Hi, we need a small four-wheeled rover that maps a room with a lidar and then drives itself to a chosen spot. The navigation people can't test anything until they have one. It's a single prototype, so one a year, for dry indoor floors.

It has to carry what we already own. The spinning lidar is 72.3 mm across, 44 high and 200 g, with three M3 lugs evenly spaced on a 39 mm radius and a 55 x 40 x 14 mm adapter box. The tracking camera is 108 x 24.5 x 12.5 mm, with two M3 threads 50 apart in its back, and looks forward. The computer is a 115 x 78 mm board, 12 V, with a fan underneath. The lidar needs a clear view all round and 4 degrees of level trim each way, and a battery change mustn't lose that level. Stay within 260 x 260 mm and 185 high, for the carrying case, and under 1.8 kg. I want 0.4 m/s, turning on the spot, and 10 mm door strips crossed. If it wedges the lidar against a chair rail and keeps pushing, nothing should break. Power is 11.1 V and 27 W for 1.1 hours, charged from our 12.6 V, 1 A charger with its 5.5 x 2.1 mm plug. A stop switch must cut the motors, leave the computer running and survive a 100 N jab.

We're a small 3D-printing workshop: one filament printer with a 220 x 220 mm bed, hand tools, and one person to put it together.

**Design reasoning**

**What the floor asks of the wheels**

I size everything at the 1.8 kg limit, which is 4.4 N on each of four wheels. A rigid tray on an uneven floor can stand on two diagonal wheels, so one wheel may see 9 N. With grippy tyres (friction about 1) the rover can push with at most 18 N, and that is also the load on a wedged lidar.

A wheel of 45 mm radius meets a 10 mm strip 28 mm ahead of its axle. Climbing on its own torque takes 4.4 N x 28 mm = 0.12 N m and a grip of 28/35 = 0.8. A 60 mm wheel would need a grip of 1.1, so I take bought 90 x 10 mm wheels with silicone tyres.

**Four driven wheels, no steering**

Two driven wheels and a ball castor would save two motors. But a 25 mm ball meets the strip only 2.5 mm below its centre, and needs a push of 4.9 times its own load. The castor loses.

Four driven wheels turn by skidding. With a 130 mm wheelbase and a 222 mm track, each wheel needs 4.4 N x 65/111 x 0.045 m = 0.12 N m to spin the rover. Standing on two wheels, that becomes 0.23 N m. The 25 mm gearmotors are rated at 0.15 N m and stall at 0.6, so the first is continuous and the second brief. They run free at 120 rpm on 12 V, so at about 111 on 11.1 V and 90 on a nearly empty pack of 9 V. A level floor takes little torque, so that is close to 0.52 and 0.42 m/s.

**Board and cells side by side**

The tray is 196 mm square outside and 186 inside. The computer (78 wide) stands on the left, and an 80 mm hinged deck covers the cells and motor controller on the right. That leaves 28 mm in all, of which 15.5 lie between the two for leads. Putting the computer on the deck would shrink the tray, but its USB, supply and encoder leads would then flex at every cell change.

The cells could also hang below the floor, where over 90 mm is free between the axles. Changing them would then mean tipping the rover over. They stay on top.

The camera drops into a pocket in the front wall. The wall is open for 101 mm, because the left lens ring reaches 50 mm off centre.

**Drives that stay square**

Each gearmotor is screwed by its face to a printed cap, and slides into a slit cradle under the base. Two screws hold the cap and a cable tie draws the cradle shut. Two 2.9 mm pegs, 25 mm apart in drilled 3.0 mm holes, keep each axle square within 0.1/25, or 0.23 degrees. The lowest point of a drive is 27 mm above the floor.

The wheel's middle is 23 mm outside the motor's face. As the rover spins, the tyre also drags sideways with up to 9 N. Where the 4 mm shaft's flat begins, 19 mm from the wheel's middle, that gives (9 N x 19 mm + 9 N x 45 mm) / 5.2 mm³ = 111 MPa, under half of mild steel's yield. But it reverses with each turn, and the flat's end is a notch, so fatigue is still to be worked out. The gearbox's own bearings carry the same moment, and their wear is to be tested. The front wheels meet strips first, so their caps are 7 mm thick, with a bore 0.3 mm clear of the hub. It doesn't stop a hard knock from bending the shaft, but limits how far it bends. The rear caps are 3 mm.

**A lidar that tips away and comes back level**

The lidar sits above the deck, so it must move for a cell change. A fixed mount ahead of the deck would put its front 20 mm beyond the tyres, where it takes every bump. Instead its plate turns on two screws in a bracket and swings 65 degrees forward, past its balance, onto a buffer.

At level the plate rests on a knurled M3 screw 45 mm behind the pivot, and one turn trims it by 0.6 degrees. A lock nut keeps the setting, so the lidar returns to the same level. A 12 x 3 mm magnet holds the plate down with an estimated 20 N, or 0.9 N m. Reversing into a rail at the lidar's top edge gives 18 N x 47.5 mm = 0.86 N m, so the margin is thin, and thinner once the plate is trimmed and meets the screw head at an edge. Trimmed fully forward, the lidar's top is about 52 mm above the pivot and the push gives 0.94 N m, so a stronger magnet or a latch must go in. The same push bends each 7 mm square post to 9 N x 41.5 mm / 57 mm³ = 6.5 MPa, against about 45 for PETG.

**Cells, supply and stop**

The charger calls for three lithium-ion cells in series. 27 W for 1.1 hours is 29.7 Wh, so each 18650 cell must deliver 2.7 Ah. With the motors stalled the pack gives about 6.9 A, through a protection board, a 7.5 A fuse and the main switch. A converter holds 12 V for the computer when a stall pulls the pack down.

Each of the two balance taps has its own 1 A fuse within 10 mm of its cell holder, because a chafed tap could otherwise short a cell and set its thin wire alight. Of the taps, only those few millimetres and the stretch in the twin holder's channel lie ahead of a fuse. The thicker leads from the cells to the protection board, and the link between the two holders, have no fuse ahead of the board. Only their insulation guards them against a short, and that risk stays open: the twin holder's plus lead and the link each need a fuse at the plus contact where they start.

The red stop rocker lies only in the motors' supply. The computer and the controller's logic stay on, and the controller shorts the windings as a brake. The motors of a side share a channel: 2.2 A at stall against a limit of 2.5 A.

**Leads that cross hinges**

The lidar's lead crosses both the tilt and the deck hinge. Its slack lies in a bight that tops out near 152 mm, below the beam at 157.5. The adapter's two USB leads loop over the computer for the same reason. The keyed connectors on the boards all differ in series or number of ways, so none fits another's header. Each motor has its own plug; those four are alike, so each needs a label with its corner, which isn't in the model yet.

**Printing one of each**

For one rover, printing every made part beats any tooling. The 198 mm base fits the bed in one piece. The base, frame, lidar parts and drive parts are PETG. The deck, hinge block and cell carrier are PLA, which is stiff and easy to print; the floor parts them from the motors. The controller's heat beside them is to be measured, and PETG used if it nears 55 °C. The bracket is printed lying down, so that its layers run along the posts. Threads are brass inserts. The holes for the cradles' pegs and the lidar's pivots are drilled.

**Assembly and service**

Inserts go in first, then cradles, drives, the glued frame with its camera and switches, bracket, carrier, tap fuses, hinge block and boards. The deck, computer, lidar and wheels follow, and the two fuses in the rear wall go in last. To change cells, swing the lidar forward, then raise the deck. Squeezed O-rings hold it at any angle, with an estimated 0.17 N m against its 0.03. The order matters: a deck raised first hits the lidar.

**Check against the brief**

- Size: met, 220 long x 232 wide x 168 mm high, or about 173 with the lidar trimmed fully forward.
- Mass: to be weighed; I expect about 1.75 kg. Bought parts and leads alone come to about 1.35 kg, and the prints would add 0.55 kg if all were solid, which is 0.1 kg too much. So the base, frame and deck, 0.39 kg of that, are printed with 1 mm skins and a 20% infill. That leaves about 60% of them, or 0.23 kg, beside 0.16 kg for the other prints. The margin is thin.
- Payload: met; lidar, adapter, camera and computer each have a seat.
- Speed: met on a level floor, about 0.5 m/s at 11.1 V; on a nearly empty pack, to be tested.
- Turning on the spot: met on torque.
- 10 mm strips: torque and clearance met; grip to be tested.
- Clear view: met at level while the lidar's lead stays in its bight. Trimmed fully back, the beam passes only about 2 mm above the lead; to be tested.
- Trim: met fore and aft, 5 degrees each way. There is none sideways; I have to ask whether that is needed.
- Level after a cell change: to be tested.
- Wedged lidar: stresses are low, but the magnet's hold must grow, and magnet and inserts are to be tested. The rail meets the lidar's spinning head, so its maker must say what the bearing takes. Pushing at the grip limit takes 0.2 N m a wheel, above the motors' rating, so the computer must stop them once it has driven for 3 s without the camera seeing any movement. That stop isn't shown yet; it has to be written and tested too.
- 11.1 V and charger: met; 3 x 3.7 = 11.1 V, 3 x 4.2 = 12.6 V when full, and a 5.5 x 2.1 mm socket.
- 27 W for 1.1 hours: to be tested, with cells of 2.7 Ah or more.
- Stop switch: the function is met. 100 N shears the panel's 2 mm lips at under 2 MPa, but also peels at the frame's glue line; to be tested.
- Printer bed: met, 198 mm against 220.
- Hand tools and one person: to be tried on this first build.

Some weak spots stay open. A full-speed blow on the lidar is harder than the steady push and is untested; its force is to be worked out. There is no mechanical brake, so the rover can creep on a slope; the buyer must say if it will park on one. The lidar's lead has only about 8 mm to spare with the deck upright, so the real lead must be measured first.

design.py (build123d, millimetres) builds the pieces and their assembly, and ends with product, the parts list, where each made piece names the folder of its shop programs. Its other words: bodies: what moves as one, the first standing still; joins: how the copies of a body hold; joints: a tree, each at 0 in the pose drawn; after: joints that move first; holds_by: the pair that keeps a setting, or hand, or load; stops: copies that meet at the end of a range; couples: gears, screws, belts and cables; rolls: how it runs on the floor; cables: drawn only; order: each copy with the way it comes from, and how far; show: about six seconds of the product at work; along: threaded on before the wire is fixed; yearly: how many are made in a year; spec: the ratings, loads, sizes and flows of such a product; drives: what moves each axis; unit: two parts of one bought reducer or screw. Part 1 of 3:

FILE: design.py
"""Four-wheeled skid-steer lidar rover. The camera looks along -y; +x is the rover's left side."""
import math
from collections import namedtuple

from build123d import *


# ---- Fasteners
M3, M3_CLEAR = 3.0, 3.4
CSK_D = 6.72  # ISO 10642 M3 head
INSERT_D, INSERT_L, INSERT_RELIEF = 4.0, 4.0, 3.2  # M3 heat-set insert
WASHER_D, WASHER_T, NUT_H = 7, 0.5, 2.4  # ISO 7089 and ISO 4032 M3
SLEEVE_D, SLEEVE_PILOT = 4, 0.5  # each hinge screw clamps a sleeve on its insert, which is sunk to locate the sleeve
LEAD_IN = 0.4
GRIP = 0.04  # how much wider a plug is than its socket
PCB_T = 1.6

# ---- Wheels
TYRE_D, WHEEL_W, RIM_D, RIM_BORE = 90, 10, 82, 77
TRACK, WHEELBASE, AXLE_Z = 222, 130, TYRE_D / 2
BEAD_W, BEAD_H = 4, 1  # the tyre's rib in the rim's groove
TYRE_STRETCH = 0.025  # its bore is this much smaller than the rim
TREADS, TREAD_W, TREAD_DEPTH = 120, 0.9, 0.5
SPOKES, SPOKE_ROOT, SPOKE_TIP, SPOKE_T, SPOKE_RIB = 6, 7, 5.5, 4.6, 1.4
WEB_D, WEB_T, WHEEL_BOSS_D, WHEEL_BOSS_H = 26, 3, 7, 3
WHEEL_PCD = 19

# ---- Tray
TRAY, WALL, WALL_H, CORNER_R = 196, 5, 22, 5
BASE, BASE_T = 198, 5
UNDER = AXLE_Z + 18
FLOOR = UNDER + BASE_T
GRID, GRID_D, GRID_COLUMNS, GRID_ROWS, GRID_FRONT = 10, 2.2, 18, 5, -80  # the open floor at the front has a grid of holes for ties
DOWEL_D, DOWEL_L, DOWEL_PLAY = 2, 6, 0.2  # they locate the frame while its glue sets
DOWELS = [(side * (TRAY - WALL) / 2, side * 60) for side in (-1, 1)]
FRONT_HOLE, FRONT_HOLE_D = (5, -58), 13
REAR_HOLES, REAR_HOLE_D = [(-74, 85), (-49, 85)], 12
DUCT_WALL, DUCT_GAP, VENT_W, VENT_PITCH = 2, 1, 3.4, 5.5  # the computer's fan draws through the base

# ---- Tracking camera and its pocket
CAM_L, CAM_H, CAM_T, CAM_R, CAM_BACK_T = 108, 24.5, 12.5, 4, 3.5
LENS_X, LENS_PITCH, LENS_RING_D, LENS_D, GLASS_T = -22, 64, 16, 8, 1
CAM_SCREW_PITCH = 50  # two M3 threads in the camera's back
OPENING, LIP_T, POCKET_L, POCKET_T, BACK_T, BACK_H = 101, 1.6, 108.6, 12.7, 2, 23
POCKET_END_H = 5
CAM_BACK_Y = -TRAY / 2 + LIP_T + POCKET_T
CAM_Z = FLOOR + CAM_H / 2
CAM_SOCKET_Y = -8  # from the camera's back

# ---- Lidar bracket, plate and lidar
POST, POST_GAP, CROSSBAR_Z, CROSSBAR_H = 7, 80, 34, 7.5
POST_Y = CAM_BACK_Y + BACK_T + 0.2
FOOT_W, FOOT_T, TOE_L, TOE_W = 14, 4, 17, 21
BRACKET_SCREWS = [(x, POST_Y + 10) for x in (-32, 32)]
PIVOT_SLEEVE_L, PIVOT_PLAY, PIVOT_END_PLAY = 8, 0.1, 0.25  # the sleeves turn in the posts
PLATE_TOP, PLATE_T, PLATE_W = 124, 4, POST_GAP - 2 * PIVOT_END_PLAY
PIVOT_Y, PIVOT_Z = POST_Y + POST / 2, PLATE_TOP - POST / 2
PLATE_FRONT, PLATE_NOSE = 4.5, 12  # ahead of the pivot
PIVOT_BOSS_L = 10
LIDAR_SET_BACK = 26.5  # behind the pivot
LIDAR_D, LIDAR_BASE_H, LIDAR_GAP, LIDAR_HEAD_H, LIDAR_EDGE_R = 72.3, 25.5, 1, 17.5, 4.5
HEAD_TAPER = 0.8  # on the radius
LUG_R, LUG_D, LUG_T, LUG_ANGLES = 39, 9, 4, (-150, -30, 90)
GROMMET_ANGLE, GROMMET_Z, GROMMET_OUT = 153, 8, 38.3
HEAD_ANGLE, HEAD_HOLE_ANGLE, HEAD_HOLE_R, WINDOW_D, WINDOW_Y, WINDOW_Z = -42, 19, 28, 10, 11, 7
# The plate lies on a screw that levels it, 0.6 degrees a turn and 5 each way. A magnet holds it there with 20 N, or 0.9 N m
LEVEL_AT, LEVEL_POST_D, LEVEL_POST_H = (7, -33), (14, 10), 39
LEVEL_HEAD_D, LEVEL_HEAD_H, LEVEL_SCREW_L = 12, 2.5, 20  # DIN 653
MAGNET_D, MAGNET_H, MAGNET_PLAY = 12, 3, 0.2
# Swung forward to let the deck open, the lidar is 15 degrees past its balance and a keel lies on the crossbar's buffer
TILT_OPEN, KEEL_W, KEEL_L, BUFFER_Y, BUFFER_DROP = 65, 10, 8, 1, 4.5

# ---- Deck and its hinge
DECK_X, DECK_W, DECK_L, DECK_T = -45.5, 80, 128, 4
HINGE_Y, HINGE_Z, KNUCKLE_R, EAR_W, HINGE_PLAY = 70, 97, 4, 8, 0.4
HINGE_SLEEVE_L, SLEEVE_PLAY = 10, 0.3  # each ear turns on a sleeve
RING_CORD = 1.5  # an O-ring on each sleeve, squeezed to 1.1 against the ear: 0.17 N m hold the deck's 0.03 at any angle
EAR_RIB_L = 40
BLOCK_END = DECK_W / 2 - EAR_W - HINGE_PLAY
SLEEVE_END = BLOCK_END - SLEEVE_PILOT + HINGE_SLEEVE_L
TAIL, DECK_OPEN = 6.5, 90  # with the deck upright, the tails of its ears lie against the block
HINGE_WALL = 5.5
DECK_HOLES = [(-7.5, -107.5), (18.5, -107.5), (15.5, -70), (15.5, -16)]  # from the middle of the hinge
KNOB, KNOB_PROUD, KNOB_BOSS = (5.5, -117.5), 5, 1.6
HINGE_SCREWS = [(x, -9) for x in (-34, 34)]
HINGE_FOOT_T, HINGE_ARCH_W = 4, 26

# ---- Cells, holders and carrier
CELL_D, CELL_L, CELL_PITCH, BAY_D = 18.4, 65, 19.2, 18.7  # 18650, up to 18.6 across
HOLDER_L, HOLDER_H, HOLDER_FLOOR, HOLDER_WALL = 74, 16, 2.4, 1.5
HOLDER_END_H, CLIP_X, SCREW_SINK = 13, (6, 18), 0.4
SPRING_L, CONTACT_L, CONTACT_DROP = 4, 2, 2  # the contacts sit below the cells' axis
STRIP_W, STRIP_T, STRIP_Y = 7, 0.3, (-6, 3)  # the contacts' strip, from the middle of its barrel
BARREL_D, BARREL_SINK = 3.4, 0.7  # each lead is crimped in a barrel that ends inside the holder's wall
STRAP_W, CHANNEL = 4, 2  # a strap joins the twin holder's outer contacts; its tap runs in a channel under the floor
TAP_FUSE_D, TAP_FUSE_L, TAP_LAP = 2.8, 12, 2.5  # a sleeved fuse in each balance tap, and how far the wires reach into it
TWIN_AT = (-49.5, -36)
SINGLE_AT = (-36, -3.6)  # third cell
HOLDER_SCREW_X = 15
CARRIER_X, CARRIER_Y, CARRIER_FLOOR = (-76.5, 1), (-64, 14), 2
CARRIER_WALL, CARRIER_FRONT_H = 6, 20  # 1.6 clear of the holder's clips, which spread 0.8
CARRIER_HOLE_X, CARRIER_HOLE_D = -46, 2.5
CARRIER_FRONT_END, KEY_NOTCH_H = -19, 8  # the wall is low behind the camera's screw, for its key
REST_X, FRONT_REST_X, FRONT_REST_LIP = (-68, -12), (-38, -30), 2  # the shut deck lies on these, clear of the cells
TWIN_SCREWS = [(-HOLDER_SCREW_X, CELL_PITCH / 2), (HOLDER_SCREW_X, -CELL_PITCH / 2)]
SINGLE_SCREWS = [(-HOLDER_SCREW_X, 0), (HOLDER_SCREW_X, 0)]
CELL_Z = FLOOR + CARRIER_FLOOR + HOLDER_FLOOR + CELL_D / 2

# ---- Drives. Their z runs outward from the motor's face, their x towards the nearer end of the rover
FACE_X = 88
GEARBOX_D, GEARBOX_L, CAN_D, CAN_L, GEAR_RATIO = 25, 21, 24.4, 31, 47  # 25D x 52L gearmotor
FACE_PITCH, FACE_BOSS_D, FACE_BOSS_H = 17, 7, 2.5  # face of a 25 mm gearmotor
SHAFT_D, SHAFT_L, SHAFT_FLAT, FLAT_START = 4, 12.5, 1.5, 4  # 4 mm D-shaft
ENCODER_SOCKET_X, ENCODER_DISC_D = -7.1, 10
NOSE, NOSE_R, HEEL_R, NOSE_L = 5, 18, 15, 6.5
NOSE_HOLE, EGG_INSET = (12.5, 11), 0.2  # the housing stays this far under the base
SPARE_HOLE_X, SPARE_HOLE_D = 19, 3
FRONT_CAP_T, HUB_PLAY, HEAD_SEAT_D, HEAD_SEAT_Z = 7, 0.6, 6, 5
REAR_CAP_T = 3
CRADLE_L, CRADLE_PLAY, CRADLE_SLIT = 12, 0.2, 1.2
TIE_W, TIE_T, TIE_GROOVE = 2.5, 1, 2.8
PAD_L, PAD_W, PAD_T, PAD_SCREW_Z, PAD_SCREW_X = 23, 30, 4.5, -17.5, 10.5
PEG_D, PEG_L, PEG_PLAY, PEG_X, PEG_Z = 3, 2.5, 0.1, 12.5, -10  # two pegs in drilled holes square each axle within 0.25 degrees
PEG_HOLE_L, PEG_HOLE_TIP = PEG_L + 0.5, 0.9
HUB_START, HUB_D, HUB_L = 3.5, 8, 18
FLANGE_L, FLANGE_W, FLANGE_T = 26, 9, 3
PILOT_D, PILOT_L, HUB_BORE, SET_SCREW_Z, SET_SCREW_L = 6, 2.5, SHAFT_D, 6.5, 3
WHEEL_Z = TRACK / 2 - FACE_X
CORNERS = {"front right": (-1, -1), "front left": (1, -1), "rear right": (-1, 1), "rear left": (1, 1)}
WHEEL_TURN = {"front right": 135, "front left": -10, "rear right": -25, "rear left": 0}

# ---- Boards
PC_W, PC_L, PC_AT, PC_POST = 78, 115, (49, 33.5), 25
PC_HOLES = [(sx * 35.5, sy * 54) for sx in (-1, 1) for sy in (-1, 1)]
PC_FRONT_USB, PC_TOP_USB = (-13, 22.5), (17, 30)  # socket mouths, from the board's middle
# A block near the rear right corner holds the USB C socket and the DC jack, and the radio card lies on it
PORTS_X, PORTS_Y, PORTS_L, PORTS_H = (-39, -19.5), 38, 11, 7.5
PC_USB_C, PC_JACK = (-34, 3.5), (-24, 4.4)  # across the board, and above it
CARD_W, CARD_L, CARD_T = 16, 12, 0.8
PALE_AT, PALE_SIZE = (-8, 46), (16, 9, 7)
PC_HEADER_X = sum(PC_FRONT_USB) / 2
COOLER_Y, COOLER_H, FAN_D, FAN_Y = 3, 9, 32, 7  # it blows forward, out from under the board
USB_W, USB_H, USB_L = 14, 7, 11  # USB A receptacle
USB_RISER = 2  # the top socket stands on a base, so that a full-size plug clears the board
LOW_POST = 6
LEAD_TIE_Y, LEAD_TIE_W, LEAD_TIE_T = 60, 1.8, 0.8  # holds the charging lead to the floor
DRIVER_W, DRIVER_L, DRIVER_AT = 48, 42, (-44.5, 41)
DRIVER_HOLES = [(sx * 20.5, sy * 17.5) for sx in (-1, 1) for sy in (-1, 1)]
CONVERTER_W, CONVERTER_L, CONVERTER_AT = 48, 25, (50, -6)  # under the computer, in the draught of its fan
CONVERTER_HOLES = [(-13, -9), (20.5, 9)]
# Shrouded, keyed connectors: pitch, length beyond the end pins, faces from the pins, height, height with the plug
Series = namedtuple("Series", "pitch end front back high mated")
SERIES = {"JST VH": Series(3.96, 2.9, -5.2, 4.5, 11.7, 16.5), "JST PH": Series(2, 1.95, -2.8, 1.7, 6, 8), "terminal": Series(3.81, 2.6, -3.6, 3.6, 7, 11)}
SHROUD_WALL, SHROUD_FLOOR, KEY_W = 0.6, 1.5, 1.6
# Series and ways of each connector: no two are alike, so that each plug fits its own header only
CONNECTORS = {"Balance": ("JST VH", 4), "Terminal": ("terminal", 7), "Converter": ("terminal", 4),
              "Drive": ("JST PH", 6), "Front encoder": ("JST PH", 7), "Rear encoder": ("JST PH", 8)}
BMS_L, BMS_H, BMS_T, BMS_X, BMS_Z = 40, 18, 1, -33, FLOOR + 13  # on the carrier's rear wall
# Two fuses, the main switch and the stop switch snap into the rear wall
SWITCH_Z, FUSE_X, MAIN_X, STOP_X = FLOOR + WALL_H / 2, (1, 25), 47.5, 71.5
ROCKER_BODY, HOLDER_BODY, PANEL_T, CATCH_ROOM = (19, 12.7), (15, 9), 2, 0.8  # the wall is thinned for their catches
FUSE_BODY, FUSE_BLADE, FUSE_PITCH, FUSE_SUNK = (10.9, 3.8, 8.8), (2.8, 0.8, 7.5), 8.1, 4  # ISO 8820-3 mini blade fuse
ADAPTER_AT, ADAPTER_TURN = (-22.5, -45.5), -4  # from the middle of the hinge
ADAPTER_W, ADAPTER_L, ADAPTER_H, ADAPTER_FLANGE, ADAPTER_FLANGE_T = 40, 37, 14, 9, 2
ADAPTER_PORT_Z, ADAPTER_USB_Y = 7, 7.5

MIN_Z = (Align.CENTER, Align.CENTER, Align.MIN)
MAX_Z = (Align.CENTER, Align.CENTER, Align.MAX)


def facing(origin, outward, across):
    return Plane(origin, x_dir=across, z_dir=outward).location


def sideways(x, y, z, side):
    """A place on an axis along x, facing outward on that side."""
    return facing((x, y, z), (side, 0, 0), (0, 1, 0))


def shifted(points, by):
    return [(x + by[0], y + by[1]) for x, y in points]


TOP_INSERTS = (BRACKET_SCREWS + shifted(HINGE_SCREWS, (DECK_X, HINGE_Y)) + shifted(TWIN_SCREWS, TWIN_AT)
               + shifted(SINGLE_SCREWS, SINGLE_AT) + shifted(DRIVER_HOLES, DRIVER_AT) + shifted(CONVERTER_HOLES, CONVERTER_AT)
               + shifted(PC_HOLES, PC_AT))
PAD_INSERTS = [(sx * (FACE_X + PAD_SCREW_Z), sy * WHEELBASE / 2 + dy) for sx, sy in CORNERS.values() for dy in (-PAD_SCREW_X, PAD_SCREW_X)]
PEG_HOLES = [(sx * (FACE_X + PEG_Z), sy * WHEELBASE / 2 + dy) for sx, sy in CORNERS.values() for dy in (-PEG_X, PEG_X)]
FAN_AT = (PC_AT[0], PC_AT[1] + COOLER_Y + FAN_Y)
LUGS = [(LUG_R * math.cos(math.radians(a)), LUG_R * math.sin(math.radians(a))) for a in LUG_ANGLES]


def block(x0, x1, y0, y1, z0, z1, mode=Mode.ADD):
    """A box between two corners, in the part that is being built."""
    with Locations((x0, y0, z0)):
        Box(x1 - x0, y1 - y0, z1 - z0, align=Align.MIN, mode=mode)


def round_bar(d, z0, z1, at=((0, 0),), mode=Mode.ADD):
    """Upright cylinders from z0 to z1, in the part that is being built."""
    with Locations(*[(x, y, z0) for x, y in at]):
        Cylinder(d / 2, z1 - z0, align=MIN_Z, mode=mode)


def switch_hole(body, depth):
    """Room for a snap-in switch in a panel whose face is z = 0, widened behind for its catches."""
    w, h = body[0] / 2 + 0.15, body[1] / 2 + 0.3
    with BuildPart() as room:
        block(-w, w, -h, h, -depth, 0)
        block(-w - CATCH_ROOM, w + CATCH_ROOM, -h, h, -depth, -PANEL_T)
    return room.part


def pins(name):
    """Where the ways of a connector lie, from pin 1 on."""
    series, ways = CONNECTORS[name]
    return [((k - (ways - 1) / 2) * SERIES[series].pitch, 0) for k in range(ways)]


def series_of(name):
    return SERIES[CONNECTORS[name][0]]


# ======== Made pieces

def make_base_plate():
    taken = [(p, 5) for p in TOP_INSERTS + PAD_INSERTS + PEG_HOLES] + [(p, FRONT_HOLE_D / 2 + 3) for p in [FRONT_HOLE, LEVEL_AT, *REAR_HOLES]]
    post_top = BASE_T + LEVEL_POST_H
    grid = [(GRID * (i - (GRID_COLUMNS - 1) / 2), GRID_FRONT + GRID * j) for i in range(GRID_COLUMNS) for j in range(GRID_ROWS)]
    # The grid is left out under the cells and the bracket
    grid = [(x, y) for x, y in grid if not (x < CARRIER_FRONT_END and y > CARRIER_Y[0]) and not (abs(x) < POST_GAP / 2 + POST and y < POST_Y + FOOT_W)]
    grid += [(side * GRID / 2, LEAD_TIE_Y) for side in (-1, 1)]  # for the charging lead's tie
    with BuildPart() as plate:
        with BuildSketch():
            RectangleRounded(BASE, BASE, CORNER_R + (BASE - TRAY) / 2)
            with Locations(FRONT_HOLE):
                Circle(FRONT_HOLE_D / 2, mode=Mode.SUBTRACT)
            with Locations(*REAR_HOLES):
                Circle(REAR_HOLE_D / 2, mode=Mode.SUBTRACT)
        extrude(amount=BASE_T)
        chamfer(plate.edges().filter_by(Plane.XY), LEAD_IN)
        round_bar(DOWEL_D + DOWEL_PLAY, BASE_T - DOWEL_L / 2, BASE_T, DOWELS, Mode.SUBTRACT)
        round_bar(INSERT_RELIEF, 0, BASE_T, TOP_INSERTS, Mode.SUBTRACT)
        round_bar(INSERT_D, BASE_T - INSERT_L, BASE_T, TOP_INSERTS, Mode.SUBTRACT)
        round_bar(INSERT_D, 0, INSERT_L, PAD_INSERTS, Mode.SUBTRACT)
        round_bar(GRID_D, 0, BASE_T, [g for g in grid if all(math.dist(g, p) > room for p, room in taken)], Mode.SUBTRACT)
        round_bar(PEG_D, 0, PEG_HOLE_L, PEG_HOLES, Mode.SUBTRACT)
        with Locations(*[(x, y, PEG_HOLE_L) for x, y in PEG_HOLES]):
            Cone(PEG_D / 2, 0, PEG_HOLE_TIP, align=MIN_Z, mode=Mode.SUBTRACT)
        # A duct brings the fan cool air from under the base, and keeps leads out of it
        round_bar(FAN_D + 2 * DUCT_WALL, BASE_T, BASE_T + PC_POST - COOLER_H - DUCT_GAP, [FAN_AT])
        round_bar(FAN_D, BASE_T, BASE_T + PC_POST, [FAN_AT], Mode.SUBTRACT)
        with BuildSketch():
            with Locations(FAN_AT):
                with GridLocations(VENT_PITCH, 0, 5, 1):
                    Rectangle(VENT_W, FAN_D)
                Circle(FAN_D / 2 - 1, mode=Mode.INTERSECT)
        extrude(amount=BASE_T, mode=Mode.SUBTRACT)
        # Post for the lidar's level screw
        with Locations((*LEVEL_AT, BASE_T)):
            Cone(LEVEL_POST_D[0] / 2, LEVEL_POST_D[1] / 2, LEVEL_POST_H, align=MIN_Z)
        round_bar(INSERT_D, post_top - INSERT_L, post_top, [LEVEL_AT], Mode.SUBTRACT)
        round_bar(M3_CLEAR, post_top - LEVEL_SCREW_L, post_top, [LEVEL_AT], Mode.SUBTRACT)
    return plate.part


def make_wall_frame():
    inner, lip, end = TRAY / 2 - WALL, -TRAY / 2 + LIP_T, POCKET_L / 2
    rocker_hole, holder_hole = switch_hole(ROCKER_BODY, WALL), switch_hole(HOLDER_BODY, WALL)
    with BuildPart() as frame:
        with BuildSketch():
            RectangleRounded(TRAY, TRAY, CORNER_R)
            Rectangle(2 * inner, 2 * inner, mode=Mode.SUBTRACT)
        extrude(amount=WALL_H)
        # The front wall is thinned for the camera and its plug, and open before the lenses
        block(-inner, end, lip, -inner, 0, WALL_H, Mode.SUBTRACT)
        block(-OPENING / 2, OPENING / 2, -TRAY / 2, lip, 0, WALL_H, Mode.SUBTRACT)
        block(-end, end, CAM_BACK_Y, CAM_BACK_Y + BACK_T, 0, BACK_H)
        chamfer(frame.edges().filter_by(Plane.XY).filter_by_position(Axis.Z, WALL_H, BACK_H), LEAD_IN)
        # Low ends tie the pocket's back wall to the frame
        block(-end - BACK_T, -end, lip, CAM_BACK_Y + BACK_T, 0, POCKET_END_H)
        block(end, end + BACK_T, -inner, CAM_BACK_Y + BACK_T, 0, POCKET_END_H)
        with BuildSketch(Plane.XZ.offset(-CAM_BACK_Y)):
            with Locations((0, CAM_H / 2)), GridLocations(CAM_SCREW_PITCH, 0, 2, 1):
                Circle(M3_CLEAR / 2)
        extrude(amount=-BACK_T, mode=Mode.SUBTRACT)
        round_bar(DOWEL_D + DOWEL_PLAY, 0, DOWEL_L / 2 + 0.6, DOWELS, Mode.SUBTRACT)
        for hole, places in ((rocker_hole, [MAIN_SWITCH, STOP_SWITCH]), (holder_hole, FUSE_HOLDERS)):
            with Locations(*[Pos(0, 0, -FLOOR) * place for place in places]):
                add(hole, mode=Mode.SUBTRACT)
    return frame.part


def make_lidar_bracket():
    """Origin: on the floor of the tray, in the middle of the posts' front face."""
    outer, pivot, bore = POST_GAP / 2 + POST, PIVOT_Z - FLOOR, SLEEVE_D + PIVOT_PLAY
    with BuildPart() as bracket:
        with BuildSketch(Plane.YZ) as side:
            Polygon((0, 0), (FOOT_W, 0), (FOOT_W, FOOT_T), (POST, FOOT_T + FOOT_W - POST),
                    (POST, pivot + POST / 2), (0, pivot + POST / 2), align=None)
            fillet(side.vertices().group_by(Axis.Y)[-1].sort_by(Axis.X)[-1], 2.5)
            chamfer(side.vertices().group_by(Axis.Y)[-1].sort_by(Axis.X)[0], 1.5)
            with Locations((POST / 2, pivot)):
                Circle(bore / 2, mode=Mode.SUBTRACT)
        extrude(amount=outer, both=True)
        block(-POST_GAP / 2, POST_GAP / 2, 0, FOOT_W, FOOT_T, CROSSBAR_Z, Mode.SUBTRACT)
        block(-POST_GAP / 2, POST_GAP / 2, 0, FOOT_W, CROSSBAR_Z + CROSSBAR_H, pivot + POST, Mode.SUBTRACT)
        block(-KEEL_W / 2, KEEL_W / 2, POST / 2 + BUFFER_Y, POST, CROSSBAR_Z + CROSSBAR_H, pivot - BUFFER_DROP)  # buffer
        for x in (-outer, outer - TOE_W):  # toes take a push from the front
            block(x, x + TOE_W, FOOT_W, TOE_L, 0, FOOT_T)
        with Locations(*[sideways(side * outer, POST / 2, pivot, side) for side in (-1, 1)]):  # lead-in for the sleeves
            Cone(bore / 2, bore / 2 + LEAD_IN, LEAD_IN, align=MAX_Z, mode=Mode.SUBTRACT)
        round_bar(M3_CLEAR, 0, FOOT_T, shifted(BRACKET_SCREWS, (0, -POST_Y)), Mode.SUBTRACT)
    return bracket.part


def make_lidar_plate():
    """Origin: the middle of the tilt axis."""
    half, top, lugs = PLATE_W / 2, POST / 2, shifted(LUGS, (0, LIDAR_SET_BACK))
    under = top - PLATE_T
    tip, root = (Vector(BUFFER_Y, z).rotate(Axis.Z, -TILT_OPEN) for z in (-KEEL_L, POST / 2))
    with BuildPart() as plate:
        with BuildSketch(Plane.XY.offset(top)):
            with BuildLine():
                Polyline((-half, LIDAR_SET_BACK), (-half, -PLATE_FRONT), (0, -PLATE_NOSE), (half, -PLATE_FRONT), (half, LIDAR_SET_BACK))
                ThreePointArc((half, LIDAR_SET_BACK), (0, LIDAR_SET_BACK + half), (-half, LIDAR_SET_BACK))
            make_face()
            with Locations(lugs[-1]):
                Circle(LUG_D / 2 + 0.5)  # tab under the rear lug
        extrude(amount=PLATE_T, dir=(0, 0, -1))
        # Bosses for the pivot inserts
        for side in (-1, 1):
            with BuildSketch(Plane.YZ.offset(side * half)):
                Circle(POST / 2)
                Rectangle(POST, POST / 2, align=(Align.CENTER, Align.MIN), mode=Mode.SUBTRACT)
            extrude(amount=-side * PIVOT_BOSS_L)
            for d, depth in ((INSERT_D, SLEEVE_PILOT + INSERT_L), (INSERT_RELIEF, PIVOT_BOSS_L - 3)):
                with BuildSketch(Plane.YZ.offset(side * half)):
                    Circle(d / 2)
                extrude(amount=-side * depth, mode=Mode.SUBTRACT)
        round_bar(INSERT_D, under, top, lugs, Mode.SUBTRACT)
        # Keel and the magnet's pocket
        with BuildSketch(Plane.YZ):
            Polygon((tip.X - 2, under), (tip.X, tip.Y), (root.X, root.Y), align=None)
        extrude(amount=KEEL_W / 2, both=True)
        round_bar(MAGNET_D + MAGNET_PLAY, under, under + MAGNET_H, shifted([LEVEL_AT], (0, -PIVOT_Y)), Mode.SUBTRACT)
    return plate.part


def make_deck():
    """Origin: the middle of the hinge axis."""
    notch, ear_r = DECK_W / 2 - EAR_W, KNUCKLE_R - 0.2
    with BuildPart() as deck:
        with BuildSketch(Plane.YZ) as side:
            Polygon((-DECK_L, 0), (-EAR_RIB_L, 0), (-2 * KNUCKLE_R, -ear_r), (0, -ear_r), (0, 0), (TAIL, 0),
                    (TAIL, DECK_T), (-DECK_L, DECK_T), align=None)
            fillet(side.vertices().group_by(Axis.Y)[-1].sort_by(Axis.X)[-1], 2)
            Circle(ear_r)
            Circle((SLEEVE_D + SLEEVE_PLAY) / 2, mode=Mode.SUBTRACT)
        extrude(amount=DECK_W / 2, both=True)
        block(-notch, notch, -KNUCKLE_R - HINGE_PLAY, TAIL, -KNUCKLE_R, DECK_T, Mode.SUBTRACT)
        block(-notch, notch, -EAR_RIB_L, 0, -KNUCKLE_R, 0, Mode.SUBTRACT)
        chamfer(deck.edges().group_by(Axis.Z)[-1].filter_by(Axis.X).sort_by(Axis.Y)[0], 0.3)
        round_bar(M3, 0, DECK_T, DECK_HOLES, Mode.SUBTRACT)
        # The knob screw ends inside an insert that is set from below, clear of the cells
        round_bar(2 * INSERT_D, -KNOB_BOSS, 0, [KNOB])
        round_bar(INSERT_D, -KNOB_BOSS, INSERT_L - KNOB_BOSS, [KNOB], Mode.SUBTRACT)
        round_bar(INSERT_RELIEF, 0, DECK_T, [KNOB], Mode.SUBTRACT)
    return deck.part


def make_hinge_block():
    """Origin: on the floor of the tray, under the middle of the hinge axis."""
    h, between = HINGE_Z - FLOOR, BLOCK_END
    with BuildPart() as hinge:
        block(-DECK_W / 2, DECK_W / 2, -HINGE_WALL, 0, 0, h - KNUCKLE_R - HINGE_PLAY)
        with BuildSketch(Plane.YZ):
            Rectangle(2 * KNUCKLE_R, h, align=(Align.CENTER, Align.MIN))
            with Locations((0, h)):
                Circle(KNUCKLE_R)
        extrude(amount=between, both=True)
        with BuildSketch():
            with Locations(*[(x, y / 2 - 1) for x, y in HINGE_SCREWS]):
                RectangleRounded(10, 15, 2)
        extrude(amount=HINGE_FOOT_T)
        round_bar(M3_CLEAR, 0, HINGE_FOOT_T, HINGE_SCREWS, Mode.SUBTRACT)
        # Gabled arch for the leads
        with BuildSketch(Plane.XZ):
            w = HINGE_ARCH_W / 2
            Polygon((-w, 0), (w, 0), (w, 11), (4, 7 + w), (-4, 7 + w), (-w, 11), align=None)
        extrude(amount=HINGE_WALL, both=True, mode=Mode.SUBTRACT)
        for side in (-1, 1):
            for d, depth in ((INSERT_D, SLEEVE_PILOT + INSERT_L), (INSERT_RELIEF, INSERT_L + 2.5)):
                with BuildSketch(Plane.YZ.offset(side * between)):
                    with Locations((0, h)):
                        Circle(d / 2)
                extrude(amount=-side * depth, mode=Mode.SUBTRACT)
    return hinge.part


def make_cell_carrier():
    (x0, x1), (y0, y1) = CARRIER_X, CARRIER_Y
    back, top = y0 + CARRIER_WALL, HINGE_Z - FLOOR
    with BuildPart() as carrier:
        with BuildSketch(Plane.YZ.offset(x0)) as front:
            with Locations((y0, 0)):
                Rectangle(CARRIER_WALL, CARRIER_FRONT_H, align=Align.MIN)
            fillet(front.vertices().group_by(Axis.Y)[-1].sort_by(Axis.X)[0], 2)
        extrude(amount=FRONT_REST_X[1] - x0)
        round_bar(CARRIER_HOLE_D, CARRIER_FRONT_H - 6, CARRIER_FRONT_H, [(CARRIER_HOLE_X, back - 2.6)], Mode.SUBTRACT)
        block(x0, CARRIER_FRONT_END, y0, back, 0, KEY_NOTCH_H)
        block(x0, CARRIER_FRONT_END, y0, y1, 0, CARRIER_FLOOR)
        block(x0, x1, SINGLE_AT[1] - CELL_PITCH / 2 - 1, y1, 0, CARRIER_FLOOR)
        block(x0, REST_X[1], y1 - CARRIER_WALL, y1, 0, CARRIER_FRONT_H)
        block(*REST_X, y1 - CARRIER_WALL, y1, 0, top)
        # The front rest reaches under the deck above the clips, 1.2 clear of the cell's way
        with BuildSketch(Plane.YZ.offset(FRONT_REST_X[0])):
            Polygon((y0 + 2, CARRIER_FRONT_H), (back, CARRIER_FRONT_H), (back + FRONT_REST_LIP, top - 3), (back + FRONT_REST_LIP, top),
                    (y0 + 2, top), align=None)
        extrude(amount=FRONT_REST_X[1] - FRONT_REST_X[0])
        round_bar(M3_CLEAR, 0, CARRIER_FLOOR, shifted(TWIN_SCREWS, TWIN_AT) + shifted(SINGLE_SCREWS, SINGLE_AT), Mode.SUBTRACT)
    return carrier.part


def egg(inset=0.0):
    """Outline of the motor housing: a round nose ahead of the axle and a smaller heel about it."""
    big, small, lean = NOSE_R - inset, HEEL_R - inset, math.asin((NOSE_R - HEEL_R) / NOSE)
    nx, ny = -math.sin(lean), math.cos(lean)
    with BuildSketch() as outline:
        with BuildLine():
            ThreePointArc((NOSE + big * nx, -big * ny), (NOSE + big, 0), (NOSE + big * nx, big * ny))
            Line((NOSE + big * nx, big * ny), (small * nx, small * ny))
            ThreePointArc((small * nx, small * ny), (-small, 0), (small * nx, -small * ny))
            Line((small * nx, -small * ny), (NOSE + big * nx, -big * ny))
        make_face()
    return outline.sketch


FACE_HOLES = [(0, -FACE_PITCH / 2), (0, FACE_PITCH / 2)]
NOSE_HOLES = [(NOSE_HOLE[0], -NOSE_HOLE[1]), NOSE_HOLE]
BOSS_HOLE_D = FACE_BOSS_D + 0.3


def motor_cap(thickness):
    """Carries the gearmotor by its face, and closes the cradle. Origin: the middle of that face."""
    outline = egg(EGG_INSET)
    with BuildPart() as cap:
        extrude(outline, amount=thickness)
        chamfer(cap.edges().group_by(Axis.Z)[-1], LEAD_IN)
        round_bar(BOSS_HOLE_D, 0, thickness, mode=Mode.SUBTRACT)
        Cone(BOSS_HOLE_D / 2 + LEAD_IN, BOSS_HOLE_D / 2, LEAD_IN, align=MIN_Z, mode=Mode.SUBTRACT)
        round_bar(M3_CLEAR, 0, thickness, FACE_HOLES + NOSE_HOLES, Mode.SUBTRACT)
        round_bar(SPARE_HOLE_D, 0, thickness, [(SPARE_HOLE_X, 0)], Mode.SUBTRACT)
    return cap.part


def make_front_cap():
    blank = motor_cap(FRONT_CAP_T)
    with BuildPart() as cap:
        add(blank)
        round_bar(HUB_D + HUB_PLAY, REAR_CAP_T, FRONT_CAP_T, mode=Mode.SUBTRACT)
        round_bar(HEAD_SEAT_D, HEAD_SEAT_Z, FRONT_CAP_T, FACE_HOLES, Mode.SUBTRACT)
    return cap.part


def make_rear_cap():
    blank = motor_cap(REAR_CAP_T)
    with BuildPart() as cap:
        add(blank)
        with Locations(*[(x, y, REAR_CAP_T) for x, y in FACE_HOLES + NOSE_HOLES]):
            CounterSinkHole(M3_CLEAR / 2, CSK_D / 2, counter_sink_angle=90)
    return cap.part


def make_motor_cradle():
    """A slit sleeve round the gearbox, on a pad that is screwed under the base. Its y points up."""
    top, outline, seat = UNDER - AXLE_Z, egg(EGG_INSET), egg(EGG_INSET + TIE_T)
    pad_start = -TIE_GROOVE
    with BuildPart() as cradle:
        extrude(seat, amount=pad_start)
        extrude(Pos(0, 0, pad_start) * outline, amount=-NOSE_L - pad_start)
        round_bar(2 * (HEEL_R - 2 * EGG_INSET), -CRADLE_L, -NOSE_L)
        # Pad and neck
        with BuildSketch(Plane.XZ.offset(-top)):
            with Locations((0, (pad_start - PAD_L) / 2)):
                RectangleRounded(PAD_W, PAD_L + pad_start, 3)
        extrude(amount=PAD_T)
        block(-PAD_W / 2, PAD_W / 2, 2, top, -CRADLE_L, pad_start)
        with BuildSketch(Plane.XZ.offset(-top)):
            with Locations((0, PAD_SCREW_Z)), GridLocations(2 * PAD_SCREW_X, 0, 2, 1):
                Circle(M3_CLEAR / 2)
        extrude(amount=PAD_T, mode=Mode.SUBTRACT)
        with BuildSketch(Plane.XZ.offset(-top)):
            with Locations((0, PEG_Z)), GridLocations(2 * PEG_X, 0, 2, 1):
                Circle((PEG_D - PEG_PLAY) / 2)
        extrude(amount=-PEG_L)
        chamfer(cradle.edges().group_by(Axis.Y)[-1], LEAD_IN)
        bore = GEARBOX_D + CRADLE_PLAY
        round_bar(bore, -PAD_L, 0, mode=Mode.SUBTRACT)
        Cone(bore / 2, bore / 2 + LEAD_IN, LEAD_IN, align=MAX_Z, mode=Mode.SUBTRACT)
        block(-CRADLE_SLIT / 2, CRADLE_SLIT / 2, -NOSE_R, 0, -CRADLE_L, 0, Mode.SUBTRACT)
        round_bar(INSERT_D, -INSERT_L, 0, NOSE_HOLES, Mode.SUBTRACT)
        round_bar(INSERT_RELIEF, -INSERT_L - 1.5, 0, NOSE_HOLES, Mode.SUBTRACT)
    return cradle.part


def make_mirrored_cradle():
    cradle = make_motor_cradle()
    with BuildPart() as mirrored:
        add(mirror(cradle, about=Plane.XZ, mode=Mode.PRIVATE))
    return mirrored.part


# ======== Bought pieces

HUB_CHAMFER = 0.4
WHEEL_HOLES = [(-WHEEL_PCD / 2, 0), (WHEEL_PCD / 2, 0)]


def make_wheel_hub():
    """Origin: the end that faces the motor."""
    with BuildPart() as hub:
        with BuildSketch(Plane.XZ) as half:
            Polygon((HUB_BORE / 2, 0), (HUB_D / 2, 0), (HUB_D / 2, HUB_L), (PILOT_D / 2, HUB_L), (PILOT_D / 2, HUB_L + PILOT_L),
                    (HUB_BORE / 2, HUB_L + PILOT_L), align=None)
            ends = half.vertices().group_by(Axis.Y)
            chamfer([*ends[0], ends[-1].sort_by(Axis.X)[-1]], HUB_CHAMFER)
        revolve(axis=Axis.Z)
        with BuildSketch(Plane.XY.offset(HUB_L)):
            SlotOverall(FLANGE_L, FLANGE_W)
            Circle(HUB_BORE / 2, mode=Mode.SUBTRACT)
            with Locations(*WHEEL_HOLES):
                Circle(M3 / 2, mode=Mode.SUBTRACT)
        extrude(amount=-FLANGE_T)
        with BuildSketch(Plane.XZ):
            with Locations((0, SET_SCREW_Z)):
                Circle(M3 / 2)
        extrude(amount=-HUB_D, mode=Mode.SUBTRACT)
    return hub.part


def make_wheel():
    """Origin: the middle of the rim; +z is outward."""
    reach = RIM_BORE / 2 + 0.5
    with BuildPart() as wheel:
        with BuildSketch(Plane.XZ) as rim:
            with Locations(((RIM_D + RIM_BORE) / 4, 0)):
                Rectangle((RIM_D - RIM_BORE) / 2, WHEEL_W)
            chamfer(rim.vertices(), LEAD_IN)
            with Locations((RIM_D / 2, 0)):
                Rectangle(2 * BEAD_H, BEAD_W, mode=Mode.SUBTRACT)
        revolve(axis=Axis.Z)
        with BuildSketch():
            Circle(WEB_D / 2)
            with PolarLocations(0, SPOKES):
                Polygon((0, -SPOKE_ROOT / 2), (reach, -SPOKE_TIP / 2), (reach, SPOKE_TIP / 2), (0, SPOKE_ROOT / 2), align=None)
        extrude(amount=WEB_T / 2, both=True)
        # Two ribs along each spoke, on both faces
        with BuildSketch():
            with PolarLocations(0, SPOKES):
                Polygon((0, -SPOKE_ROOT / 2), (reach, -SPOKE_TIP / 2), (reach, SPOKE_TIP / 2), (0, SPOKE_ROOT / 2), align=None)
            with PolarLocations(0, SPOKES):
                root, tip = SPOKE_ROOT / 2 - SPOKE_RIB, SPOKE_TIP / 2 - SPOKE_RIB
                Polygon((0, -root), (reach - 3, -tip), (reach - 3, tip), (0, root), align=None, mode=Mode.SUBTRACT)
            Circle(WEB_D / 2 + 0.2, mode=Mode.SUBTRACT)
        extrude(amount=SPOKE_T / 2, both=True)
        round_bar(WHEEL_BOSS_D + 2, 0, WEB_T / 2 + 1)
        round_bar(WHEEL_BOSS_D, 0, WEB_T / 2 + WHEEL_BOSS_H)
        with PolarLocations(WHEEL_PCD / 2, 2, start_angle=90):
            Cylinder(3.6, WEB_T / 2 + WHEEL_BOSS_H, align=MIN_Z)  # collars round the spare holes
        with PolarLocations(WHEEL_PCD / 2, 4):
            Hole(M3_CLEAR / 2)
        with Locations((0, 0, WEB_T / 2 + 0.5)), PolarLocations(WHEEL_PCD / 2, 2, start_angle=90):
            Cylinder(2.7, WHEEL_BOSS_H, align=MIN_Z, mode=Mode.SUBTRACT)
        Hole(SHAFT_D / 2)
        round_bar(PILOT_D + 0.2, -WEB_T / 2, -WEB_T / 2 + PILOT_L + 0.3, mode=Mode.SUBTRACT)
        with Locations((0, 0, -WEB_T / 2)):
            Cone(PILOT_D / 2 + 0.6, PILOT_D / 2 + 0.1, 0.5, align=MIN_Z, mode=Mode.SUBTRACT)
    return wheel.part


def make_header(name):
    """A shroud with a keyway; origin on the board, in the middle of its pins"""
    size = series_of(name)
    half = pins(name)[-1][0] + size.end
    with BuildPart() as header:
        block(-half, half, size.front, size.back, 0, size.high)
        block(SHROUD_WALL - half, half - SHROUD_WALL, size.front + SHROUD_WALL, size.back - SHROUD_WALL, SHROUD_FLOOR, size.high, Mode.SUBTRACT)
        block(-KEY_W / 2, KEY_W / 2, size.front, 0, size.high / 2, size.high, Mode.SUBTRACT)
    return header.part


def make_header_plug(name):
    """Its crimp housing with key and grip, about the same origin"""
    size = series_of(name)
    half = pins(name)[-1][0] + size.end
    inner = half - SHROUD_WALL + GRIP / 2
    with BuildPart() as plug:
        block(-inner, inner, size.front + SHROUD_WALL, size.back - SHROUD_WALL, SHROUD_FLOOR, size.mated)
        block(0.1 - KEY_W / 2, KEY_W / 2 - 0.1, size.front, 0, size.high / 2 + 0.2, size.mated)
        block(-half, half, size.front, size.back, size.high + 0.5, size.mated)
    return plug.part


def make_tyre():
    with BuildPart() as tyre:
        with BuildSketch(Plane.XZ) as section:
            with Locations(((TYRE_D + RIM_D) / 4, 0)):
                Rectangle((TYRE_D - RIM_D) / 2, WHEEL_W)
            fillet(section.vertices().group_by(Axis.X)[-1], 0.8)
            with Locations((RIM_D / 2, 0)):
                Rectangle(RIM_D * TYRE_STRETCH, WHEEL_W - 2 * LEAD_IN)
                Rectangle(RIM_D * TYRE_STRETCH + 2 * BEAD_H, BEAD_W)
        revolve(axis=Axis.Z)
        with PolarLocations(TYRE_D / 2, TREADS):
            Box(2 * TREAD_DEPTH, TREAD_W, WHEEL_W - 1.8, mode=Mode.SUBTRACT)
    return tyre.part


CAN_END = -GEARBOX_L - CAN_L
ENCODER_PORT = facing((ENCODER_SOCKET_X, 0, CAN_END - PCB_T), (0, 0, -1), (0, 1, 0))


def make_gearbox():
    with BuildPart() as case:
        round_bar(GEARBOX_D, -GEARBOX_L, 0)
        chamfer(case.edges().filter_by(GeomType.CIRCLE), 0.3)
        round_bar(FACE_BOSS_D, 0, FACE_BOSS_H)
        round_bar(GEARBOX_D - 3, -GEARBOX_L + 2, -6, mode=Mode.SUBTRACT)
        round_bar(SHAFT_D + 0.06, -6, FACE_BOSS_H, mode=Mode.SUBTRACT)
        round_bar(2.06, -GEARBOX_L, -6, mode=Mode.SUBTRACT)
        round_bar(M3, -5.5, 0, FACE_HOLES, Mode.SUBTRACT)
    return case.part


def make_output_shaft():
    with BuildPart() as shaft:
        round_bar(SHAFT_D - 0.02, -14.7, SHAFT_L)
        chamfer(shaft.edges().sort_by(Axis.Z)[-1], 0.3)
        round_bar(15, -9, -6.1)  # last gear
        block(-SHAFT_D, SHAFT_D, SHAFT_FLAT, SHAFT_D, FLAT_START, SHAFT_L, Mode.SUBTRACT)
    return shaft.part


def make_motor_can():
    with BuildPart() as can:
        round_bar(CAN_D, CAN_END, -GEARBOX_L)
        round_bar(17, CAN_END + 3, -GEARBOX_L - 2.5, mode=Mode.SUBTRACT)  # bore of the magnets
        Hole(1.03)
    return can.part


def make_motor_rotor():
    with BuildPart() as rotor:
        round_bar(2, CAN_END - 7, -15)
        round_bar(4.5, -GEARBOX_L + 2.1, -15)  # pinion
        round_bar(16, CAN_END + 9, -GEARBOX_L - 5)  # armature
        round_bar(6, CAN_END + 3.1, CAN_END + 8)  # commutator
        round_bar(ENCODER_DISC_D, CAN_END - 7.5, CAN_END - 4.5)  # magnet disc of the encoder
    return rotor.part


def make_encoder():
    socket = make_header("Drive")
    with BuildPart() as encoder:
        round_bar(CAN_D, CAN_END - PCB_T, CAN_END)
        Hole(1.5)
        with Locations((0, 0, CAN_END - PCB_T)), PolarLocations(ENCODER_DISC_D / 2, 2, start_angle=-45, angular_range=180):
            Box(3, 4, 1.6, align=MAX_Z)  # Hall sensors
        with Locations(ENCODER_PORT):
            add(socket)
    return encoder.part


def make_cable_tie():
    outer, inner = egg(EGG_INSET), egg(EGG_INSET + TIE_T)
    with BuildPart() as tie:
        extrude(outer, amount=TIE_W / 2, both=True)
        extrude(inner, amount=TIE_W / 2, both=True, mode=Mode.SUBTRACT)
        block(-HEEL_R - 3.5, -HEEL_R + 0.8, -2.2, 2.2, -TIE_W / 2, TIE_W / 2)  # ratchet head
    return tie.part


def make_lead_tie():
    """Origin: under the base, between its two holes."""
    with BuildPart() as tie:
        with BuildSketch(Plane.XZ):
            with BuildLine():
                half = GRID / 2 - LEAD_TIE_T / 2
                Polyline((-half, 0), (half, 0), (half, BASE_T), (2, BASE_T + 2.3), (-2, BASE_T + 2.3), (-half, BASE_T), close=True)
            inner = make_face()
            offset(amount=LEAD_TIE_T, kind=Kind.INTERSECTION)
            add(inner, mode=Mode.SUBTRACT)
        extrude(amount=LEAD_TIE_W / 2, both=True)
        Box(3.5, 3.5, 3, align=MAX_Z)  # ratchet head
    return tie.part


def make_lidar_base():
    with BuildPart() as base:
        round_bar(LIDAR_D, 0, LIDAR_BASE_H)
        fillet(base.edges().sort_by(Axis.Z)[0], 1.5)
        chamfer(base.edges().sort_by(Axis.Z)[-1], 0.3)
        with BuildSketch() as lugs:
            Circle(LIDAR_D / 2 - 0.5)
            with PolarLocations(LUG_R - 3, len(LUG_ANGLES), start_angle=LUG_ANGLES[0]):
                SlotCenterToCenter(6, LUG_D)
            fillet(lugs.vertices().filter_by(lambda v: math.hypot(v.X, v.Y) < LIDAR_D / 2), 2)
        extrude(amount=LUG_T)
        round_bar(M3_CLEAR, 0, LUG_T, LUGS, Mode.SUBTRACT)
        with Locations(Rot(0, 0, GROMMET_ANGLE) * Pos(GROMMET_OUT - 2.5, 0, GROMMET_Z)):
            Box(5, 13, 10)
            with Locations((2.5, 0, -2)):
                Box(0.6, 13, 0.3, mode=Mode.SUBTRACT)  # seam of the grommet
        round_bar(LIDAR_D - 4, LIDAR_BASE_H - 3, LIDAR_BASE_H, mode=Mode.SUBTRACT)
        round_bar(20.1, 6, LIDAR_BASE_H, mode=Mode.SUBTRACT)  # bearing bore
    return base.part


WINDOWS = [(-WINDOW_Y, WINDOW_Z), (WINDOW_Y, WINDOW_Z)]  # receiver and laser
WINDOW_FLOOR = 27


def make_lidar_head():
    """Origin: on the axis, at its lower rim. It looks along +x."""
    with BuildPart() as head:
        Cone(LIDAR_D / 2, LIDAR_D / 2 - HEAD_TAPER, LIDAR_HEAD_H, align=MIN_Z)
        fillet(head.edges().sort_by(Axis.Z)[-1], LIDAR_EDGE_R)
        chamfer(head.edges().sort_by(Axis.Z)[0], 0.3)
        round_bar(LIDAR_D - 6, -LIDAR_GAP - 2, 0)  # labyrinth
        round_bar(20, 6.05 - LIDAR_BASE_H - LIDAR_GAP, 0)  # spindle
        with Locations((0, 0, LIDAR_HEAD_H)), PolarLocations(HEAD_HOLE_R, 2, start_angle=HEAD_HOLE_ANGLE):
            Hole(2.5, 4)
        with BuildSketch(Plane.YZ.offset(WINDOW_FLOOR)):
            with Locations(*WINDOWS):
                Circle(WINDOW_D / 2)
        extrude(amount=LIDAR_D / 2, mode=Mode.SUBTRACT)
    return head.part


def make_lidar_lens():
    with BuildPart() as lens:
        round_bar(WINDOW_D, 0, 2.5)
        fillet(lens.edges().sort_by(Axis.Z)[-1], 1.5)
    return lens.part


# The camera's pieces share an origin in the middle of its back; z points forward and y up
LENSES = [(LENS_X, 0), (LENS_X + LENS_PITCH, 0)]

CAM_HOLES = [(-CAM_SCREW_PITCH / 2, 0), (CAM_SCREW_PITCH / 2, 0)]
CAM_RIM = 1.2
MICRO_B3 = (12.2, 1.8, 5)  # USB 3 micro-B tongue


def make_camera_frame():
    with BuildPart() as frame:
        with BuildSketch(Plane.XY.offset(CAM_BACK_T)):
            RectangleRounded(CAM_L, CAM_H, CAM_R)
        extrude(amount=CAM_T - CAM_BACK_T)
        chamfer(frame.edges().group_by(Axis.Z)[-1], 0.7)
        with BuildSketch(Plane.XY.offset(CAM_T - GLASS_T)):
            RectangleRounded(CAM_L - 2 * CAM_RIM, CAM_H - 2 * CAM_RIM, CAM_R - CAM_RIM)
        extrude(amount=GLASS_T, mode=Mode.SUBTRACT)
        with Locations(Plane.YZ.offset(-CAM_L / 2) * Pos(0, -CAM_SOCKET_Y)):
            Box(*MICRO_B3, align=MIN_Z, mode=Mode.SUBTRACT)
            with GridLocations(18, 0, 2, 1):
                Cylinder(1, 3, align=MIN_Z, mode=Mode.SUBTRACT)  # for a plug's lock screws
        round_bar(M3, 0, CAM_BACK_T + 1, CAM_HOLES, Mode.SUBTRACT)
    return frame.part


def make_camera_back():
    with BuildPart() as back:
        with BuildSketch():
            RectangleRounded(CAM_L, CAM_H, CAM_R)
        extrude(amount=CAM_BACK_T)
        fillet(back.edges().group_by(Axis.Z)[0], 2.5)
        round_bar(M3, 0, CAM_BACK_T, CAM_HOLES, Mode.SUBTRACT)
    return back.part


def make_camera_window():
    with BuildPart() as window:
        with BuildSketch(Plane.XY.offset(CAM_T - GLASS_T)):
            RectangleRounded(CAM_L - 2 * CAM_RIM, CAM_H - 2 * CAM_RIM, CAM_R - CAM_RIM)
            with Locations(*LENSES):
                Circle(LENS_RING_D / 2, mode=Mode.SUBTRACT)
        extrude(amount=GLASS_T)
    return window.part


def make_lens_ring():
    with BuildPart() as ring:
        round_bar(LENS_RING_D, 0, GLASS_T)
        Hole(LENS_D / 2)
        chamfer(ring.edges().group_by(Axis.Z)[-1], 0.3)
    return ring.part


def make_camera_lens():
    with BuildPart() as lens:
        with BuildSketch(Plane.XZ):
            with BuildLine():
                Polyline((0, GLASS_T), (0, 0), (LENS_D / 2, 0), (LENS_D / 2, 0.6), (2.8, 0.6), (2.4, 0.3))
                RadiusArc((2.4, 0.3), (0, GLASS_T), -4.5)
            make_face()
        revolve(axis=Axis.Z)
    return lens.part


def make_plug(tongue, grip, relief_d=0, relief_l=0):
    """A moulded plug: its tongue points to -z from the socket's mouth, its lead leaves along +z."""
    with BuildPart() as plug:
        with BuildSketch():
            RectangleRounded(grip[0], grip[1], min(grip[:2]) / 5)
        extrude(amount=grip[2])
        chamfer(plug.edges().group_by(Axis.Z)[-1], 0.5)
        Box(tongue[0] + GRIP, *tongue[1:], align=MAX_Z)
        if relief_l:
            round_bar(relief_d, grip[2], grip[2] + relief_l)
    return plug.part


USB_A, USB_C, MICRO_B, JST_5 = (12, 4.5, 9), (8.3, 2.5, 6), (6.8, 1.8, 5), (11, 3.6, 4)  # tongues
CAM_GRIP, USB_GRIP, DATA_GRIP, SUPPLY_GRIP, LIDAR_GRIP = (12, 7, 23.5), (16, 8, 16), (12, 6.5, 17), (11, 7, 25), (13, 5, 2)
DATA_BOOT_L, DATA_BOOT_END = 17, (7, 5.6)
DRIVER_GRIP, RELIEF_L = (10, 6, 12), 4
SLIM_GRIP, SLIM_BOOT = (8.6, 5, 4), (5, 1.5)
BARREL_L, SOCKET_L, JUMPER_L, NUT_L = 15, 34, 26, 20
JUMPER_PITCH, CRIMP_DEPTH = 2.54, 3.5


def make_data_plug():
    """A metal shell, and behind its seam a boot that narrows to the lead."""
    shell, length = make_plug(USB_C, DATA_GRIP), DATA_GRIP[2]
    with BuildPart() as plug:
        add(shell)
        for z, (w, h) in ((length, (DATA_GRIP[0] - 1, DATA_GRIP[1] - 1)), (length + DATA_BOOT_L, DATA_BOOT_END)):
            with BuildSketch(Plane.XY.offset(z)):
                RectangleRounded(w, h, h / 3)
        loft()
    return plug.part


def make_supply_plug():
    body = make_plug(MICRO_B, SUPPLY_GRIP, 5.5, RELIEF_L)
    with BuildPart() as plug:
        add(body)
        with Locations(Plane.XZ.offset(-SUPPLY_GRIP[1] / 2) * Pos(0, 16)), GridLocations(6, 0, 2, 1):
            Cylinder(0.6, 2, mode=Mode.SUBTRACT)  # pin holes in its top
    return plug.part


def make_barrel_plug():
    """5.5 x 2.1 DC plug"""
    with BuildPart() as plug:
        round_bar(8.5, 0, 6)
        for k in range(3):
            round_bar(7.8 - 0.4 * k, 6 + 3 * k, 6.6 + 3 * k)
            round_bar(8.4 - 0.4 * k, 6.6 + 3 * k, 9 + 3 * k)
        round_bar(5.5 + GRIP, -9, 0)
    return plug.part


def make_charge_socket():
    """5.5 x 2.1 trailing DC socket; its lead leaves at the origin, along -z."""
    with BuildPart() as socket:
        round_bar(10.5, 15, SOCKET_L)
        fillet(socket.edges().sort_by(Axis.Z)[-1], 1.2)
        with Locations((0, 0, 11)):
            Cone(4.4, 4.9, 4, align=MIN_Z)  # neck
        round_bar(5.5, 0, 11)
        for k in range(4):
            round_bar(6.6 + 0.8 * k, 2.7 * k, 2.7 * k + 1.7)
        round_bar(5.6, SOCKET_L - 10, SOCKET_L, mode=Mode.SUBTRACT)
        round_bar(2, SOCKET_L - 10, SOCKET_L - 2)
        round_bar(3.9, 0, CRIMP_DEPTH, mode=Mode.SUBTRACT)
    return socket.part


def make_jumper_coupling():
    """Six-way plug and socket housings, mated; the ways lie along x."""
    with BuildPart() as coupling:
        Box(6 * JUMPER_PITCH, JUMPER_PITCH, JUMPER_L, align=MIN_Z)
        with Locations((0, 0, JUMPER_L / 2)), GridLocations(0, JUMPER_PITCH, 1, 2):
            Box(6 * JUMPER_PITCH, 0.5, 0.4, mode=Mode.SUBTRACT)
        with Locations((0, -JUMPER_PITCH / 2, 6), (0, -JUMPER_PITCH / 2, JUMPER_L - 6)), GridLocations(JUMPER_PITCH, 0, 6, 1):
            Box(1.5, 0.8, 4, mode=Mode.SUBTRACT)
        with Locations((0, 0, 0), (0, 0, JUMPER_L)), GridLocations(JUMPER_PITCH, 0, 6, 1):
            Cylinder(0.75, 2 * CRIMP_DEPTH, mode=Mode.SUBTRACT)
    return coupling.part


def make_wire_nut():
    with BuildPart() as nut:
        Cone(4.6, 3.2, NUT_L, align=MIN_Z)
        fillet(nut.edges().sort_by(Axis.Z)[-1], 1.5)
        round_bar(6.4, 0, 3, mode=Mode.SUBTRACT)
    return nut.part


def make_tap_fuse():
    """Axial fuse in its shrink sleeve, with a wire soldered on at each end."""
    with BuildPart() as fuse:
        round_bar(TAP_FUSE_D, 0, TAP_FUSE_L)
        for z in (0, TAP_FUSE_L - TAP_LAP):
            round_bar(1.5, z, z + TAP_LAP, mode=Mode.SUBTRACT)
    return fuse.part


def make_lidar_adapter():
    with BuildPart() as box:
        with BuildSketch(Plane.YZ) as section:
            Trapezoid(ADAPTER_L + 1, ADAPTER_H, 85, align=(Align.CENTER, Align.MIN))
            fillet(section.vertices().group_by(Axis.Y)[-1], 2)
        extrude(amount=ADAPTER_W / 2, both=True)
        with BuildSketch(Plane.XY.offset(ADAPTER_PORT_Z + 0.5)):  # seam of the two halves
            Rectangle(ADAPTER_W + 2, ADAPTER_L + 2)
            Rectangle(ADAPTER_W - 0.6, ADAPTER_L - 1, mode=Mode.SUBTRACT)
        extrude(amount=0.3, mode=Mode.SUBTRACT)
        with BuildSketch():
            RectangleRounded(ADAPTER_W, ADAPTER_L + 2 * ADAPTER_FLANGE, 3)
            with GridLocations(26, ADAPTER_L + ADAPTER_FLANGE, 2, 2):
                Circle(1.6, mode=Mode.SUBTRACT)
        extrude(amount=ADAPTER_FLANGE_T)
        for port, tongue in zip(ADAPTER_PORTS, (JST_5, USB_C, MICRO_B)):
            with Locations(port):
                Box(*tongue, align=MAX_Z, mode=Mode.SUBTRACT)
    return box.part


ADAPTER_PORTS = [facing((-ADAPTER_W / 2, -1, ADAPTER_PORT_Z), (-1, 0, 0), (0, 1, 0)),
                 facing((ADAPTER_W / 2, -ADAPTER_USB_Y, ADAPTER_PORT_Z), (1, 0, 0), (0, 1, 0)),
                 facing((ADAPTER_W / 2, ADAPTER_USB_Y, ADAPTER_PORT_Z), (1, 0, 0), (0, 1, 0))]


def make_cell():
    with BuildPart() as cell:
        round_bar(CELL_D, 0, CELL_L - 1.2)
        chamfer(cell.edges().filter_by(GeomType.CIRCLE), 0.5)
        round_bar(6.6, CELL_L - 1.2, CELL_L)
        with Locations((0, 0, CELL_L - 4.5)):
            Torus(CELL_D / 2 + 0.6, 0.9, mode=Mode.SUBTRACT)  # the can's bead
    return cell.part


def make_holder(cells, screws):
    """Open tray for 18650 cells, which lie along x and snap in under the lips."""
    width, axis_z = cells * CELL_PITCH + 2 * HOLDER_WALL - 0.6, HOLDER_FLOOR + CELL_D / 2
    rows = [CELL_PITCH * (k - (cells - 1) / 2) for k in range(cells)]
    with BuildPart() as holder:
        with BuildSketch():
            RectangleRounded(HOLDER_L, width, 3)
        extrude(amount=HOLDER_END_H)
        fillet(holder.edges().group_by(Axis.Z)[-1], 0.7)
        with GridLocations(sum(CLIP_X), 0, 2, 1):
            Box(CLIP_X[1] - CLIP_X[0], width, HOLDER_H, align=MIN_Z)
        with BuildSketch(Plane.YZ):
            with Locations(*[(y, HOLDER_FLOOR + BAY_D / 2) for y in rows]):
                Circle(BAY_D / 2)
                Rectangle(CELL_D - 0.8, CELL_D, align=(Align.CENTER, Align.MIN))
        extrude(amount=HOLDER_L / 2 - HOLDER_WALL, both=True, mode=Mode.SUBTRACT)
        with BuildSketch(Plane.YZ):
            with Locations(*[(y, axis_z - CONTACT_DROP) for y in rows]):
                Circle(BARREL_D / 2)
        extrude(amount=HOLDER_L / 2, both=True, mode=Mode.SUBTRACT)
        if cells > 1:  # slot for the strap, and the channel for its tap
            end = HOLDER_L / 2 - HOLDER_WALL
            block(-end, STRIP_T - end, -CELL_PITCH / 2, CELL_PITCH / 2, axis_z - CONTACT_DROP - STRAP_W, HOLDER_H, Mode.SUBTRACT)
            block(-end, STRIP_T - end, -CHANNEL / 2, CHANNEL / 2, 0, HOLDER_H, Mode.SUBTRACT)
            block(-end, HOLDER_L / 2, -CHANNEL / 2, CHANNEL / 2, 0, CHANNEL, Mode.SUBTRACT)
        round_bar(CSK_D + 0.4, HOLDER_FLOOR - SCREW_SINK, HOLDER_H, screws, Mode.SUBTRACT)
        with Locations(*[(x, y, HOLDER_FLOOR - SCREW_SINK) for x, y in screws]):
            CounterSinkHole(M3_CLEAR / 2, CSK_D / 2, counter_sink_angle=90)
    return holder.part


def contact_strip():
    """A strip inside the holder's end wall, staked in it by its barrel."""
    block(-STRIP_W / 2, STRIP_W / 2, *STRIP_Y, 0, STRIP_T)
    round_bar(BARREL_D, BARREL_SINK - HOLDER_WALL, 0)


def make_cell_spring():
    """Folded leaf of 1 milliohm as fitted; it stands 5.2 free and presses with 6 N"""
    (low, high), t = STRIP_Y, STRIP_T
    with BuildPart() as spring:
        contact_strip()
        with BuildSketch(Plane.YZ):
            Polygon((low, 0), (low + t, 0), (low + t, 1), (CONTACT_DROP - 0.5, SPRING_L - t), (high, SPRING_L - t), (high, SPRING_L),
                    (CONTACT_DROP - 0.6, SPRING_L), (low, 1.2), align=None)
        extrude(amount=STRIP_W / 2, both=True)
    return spring.part
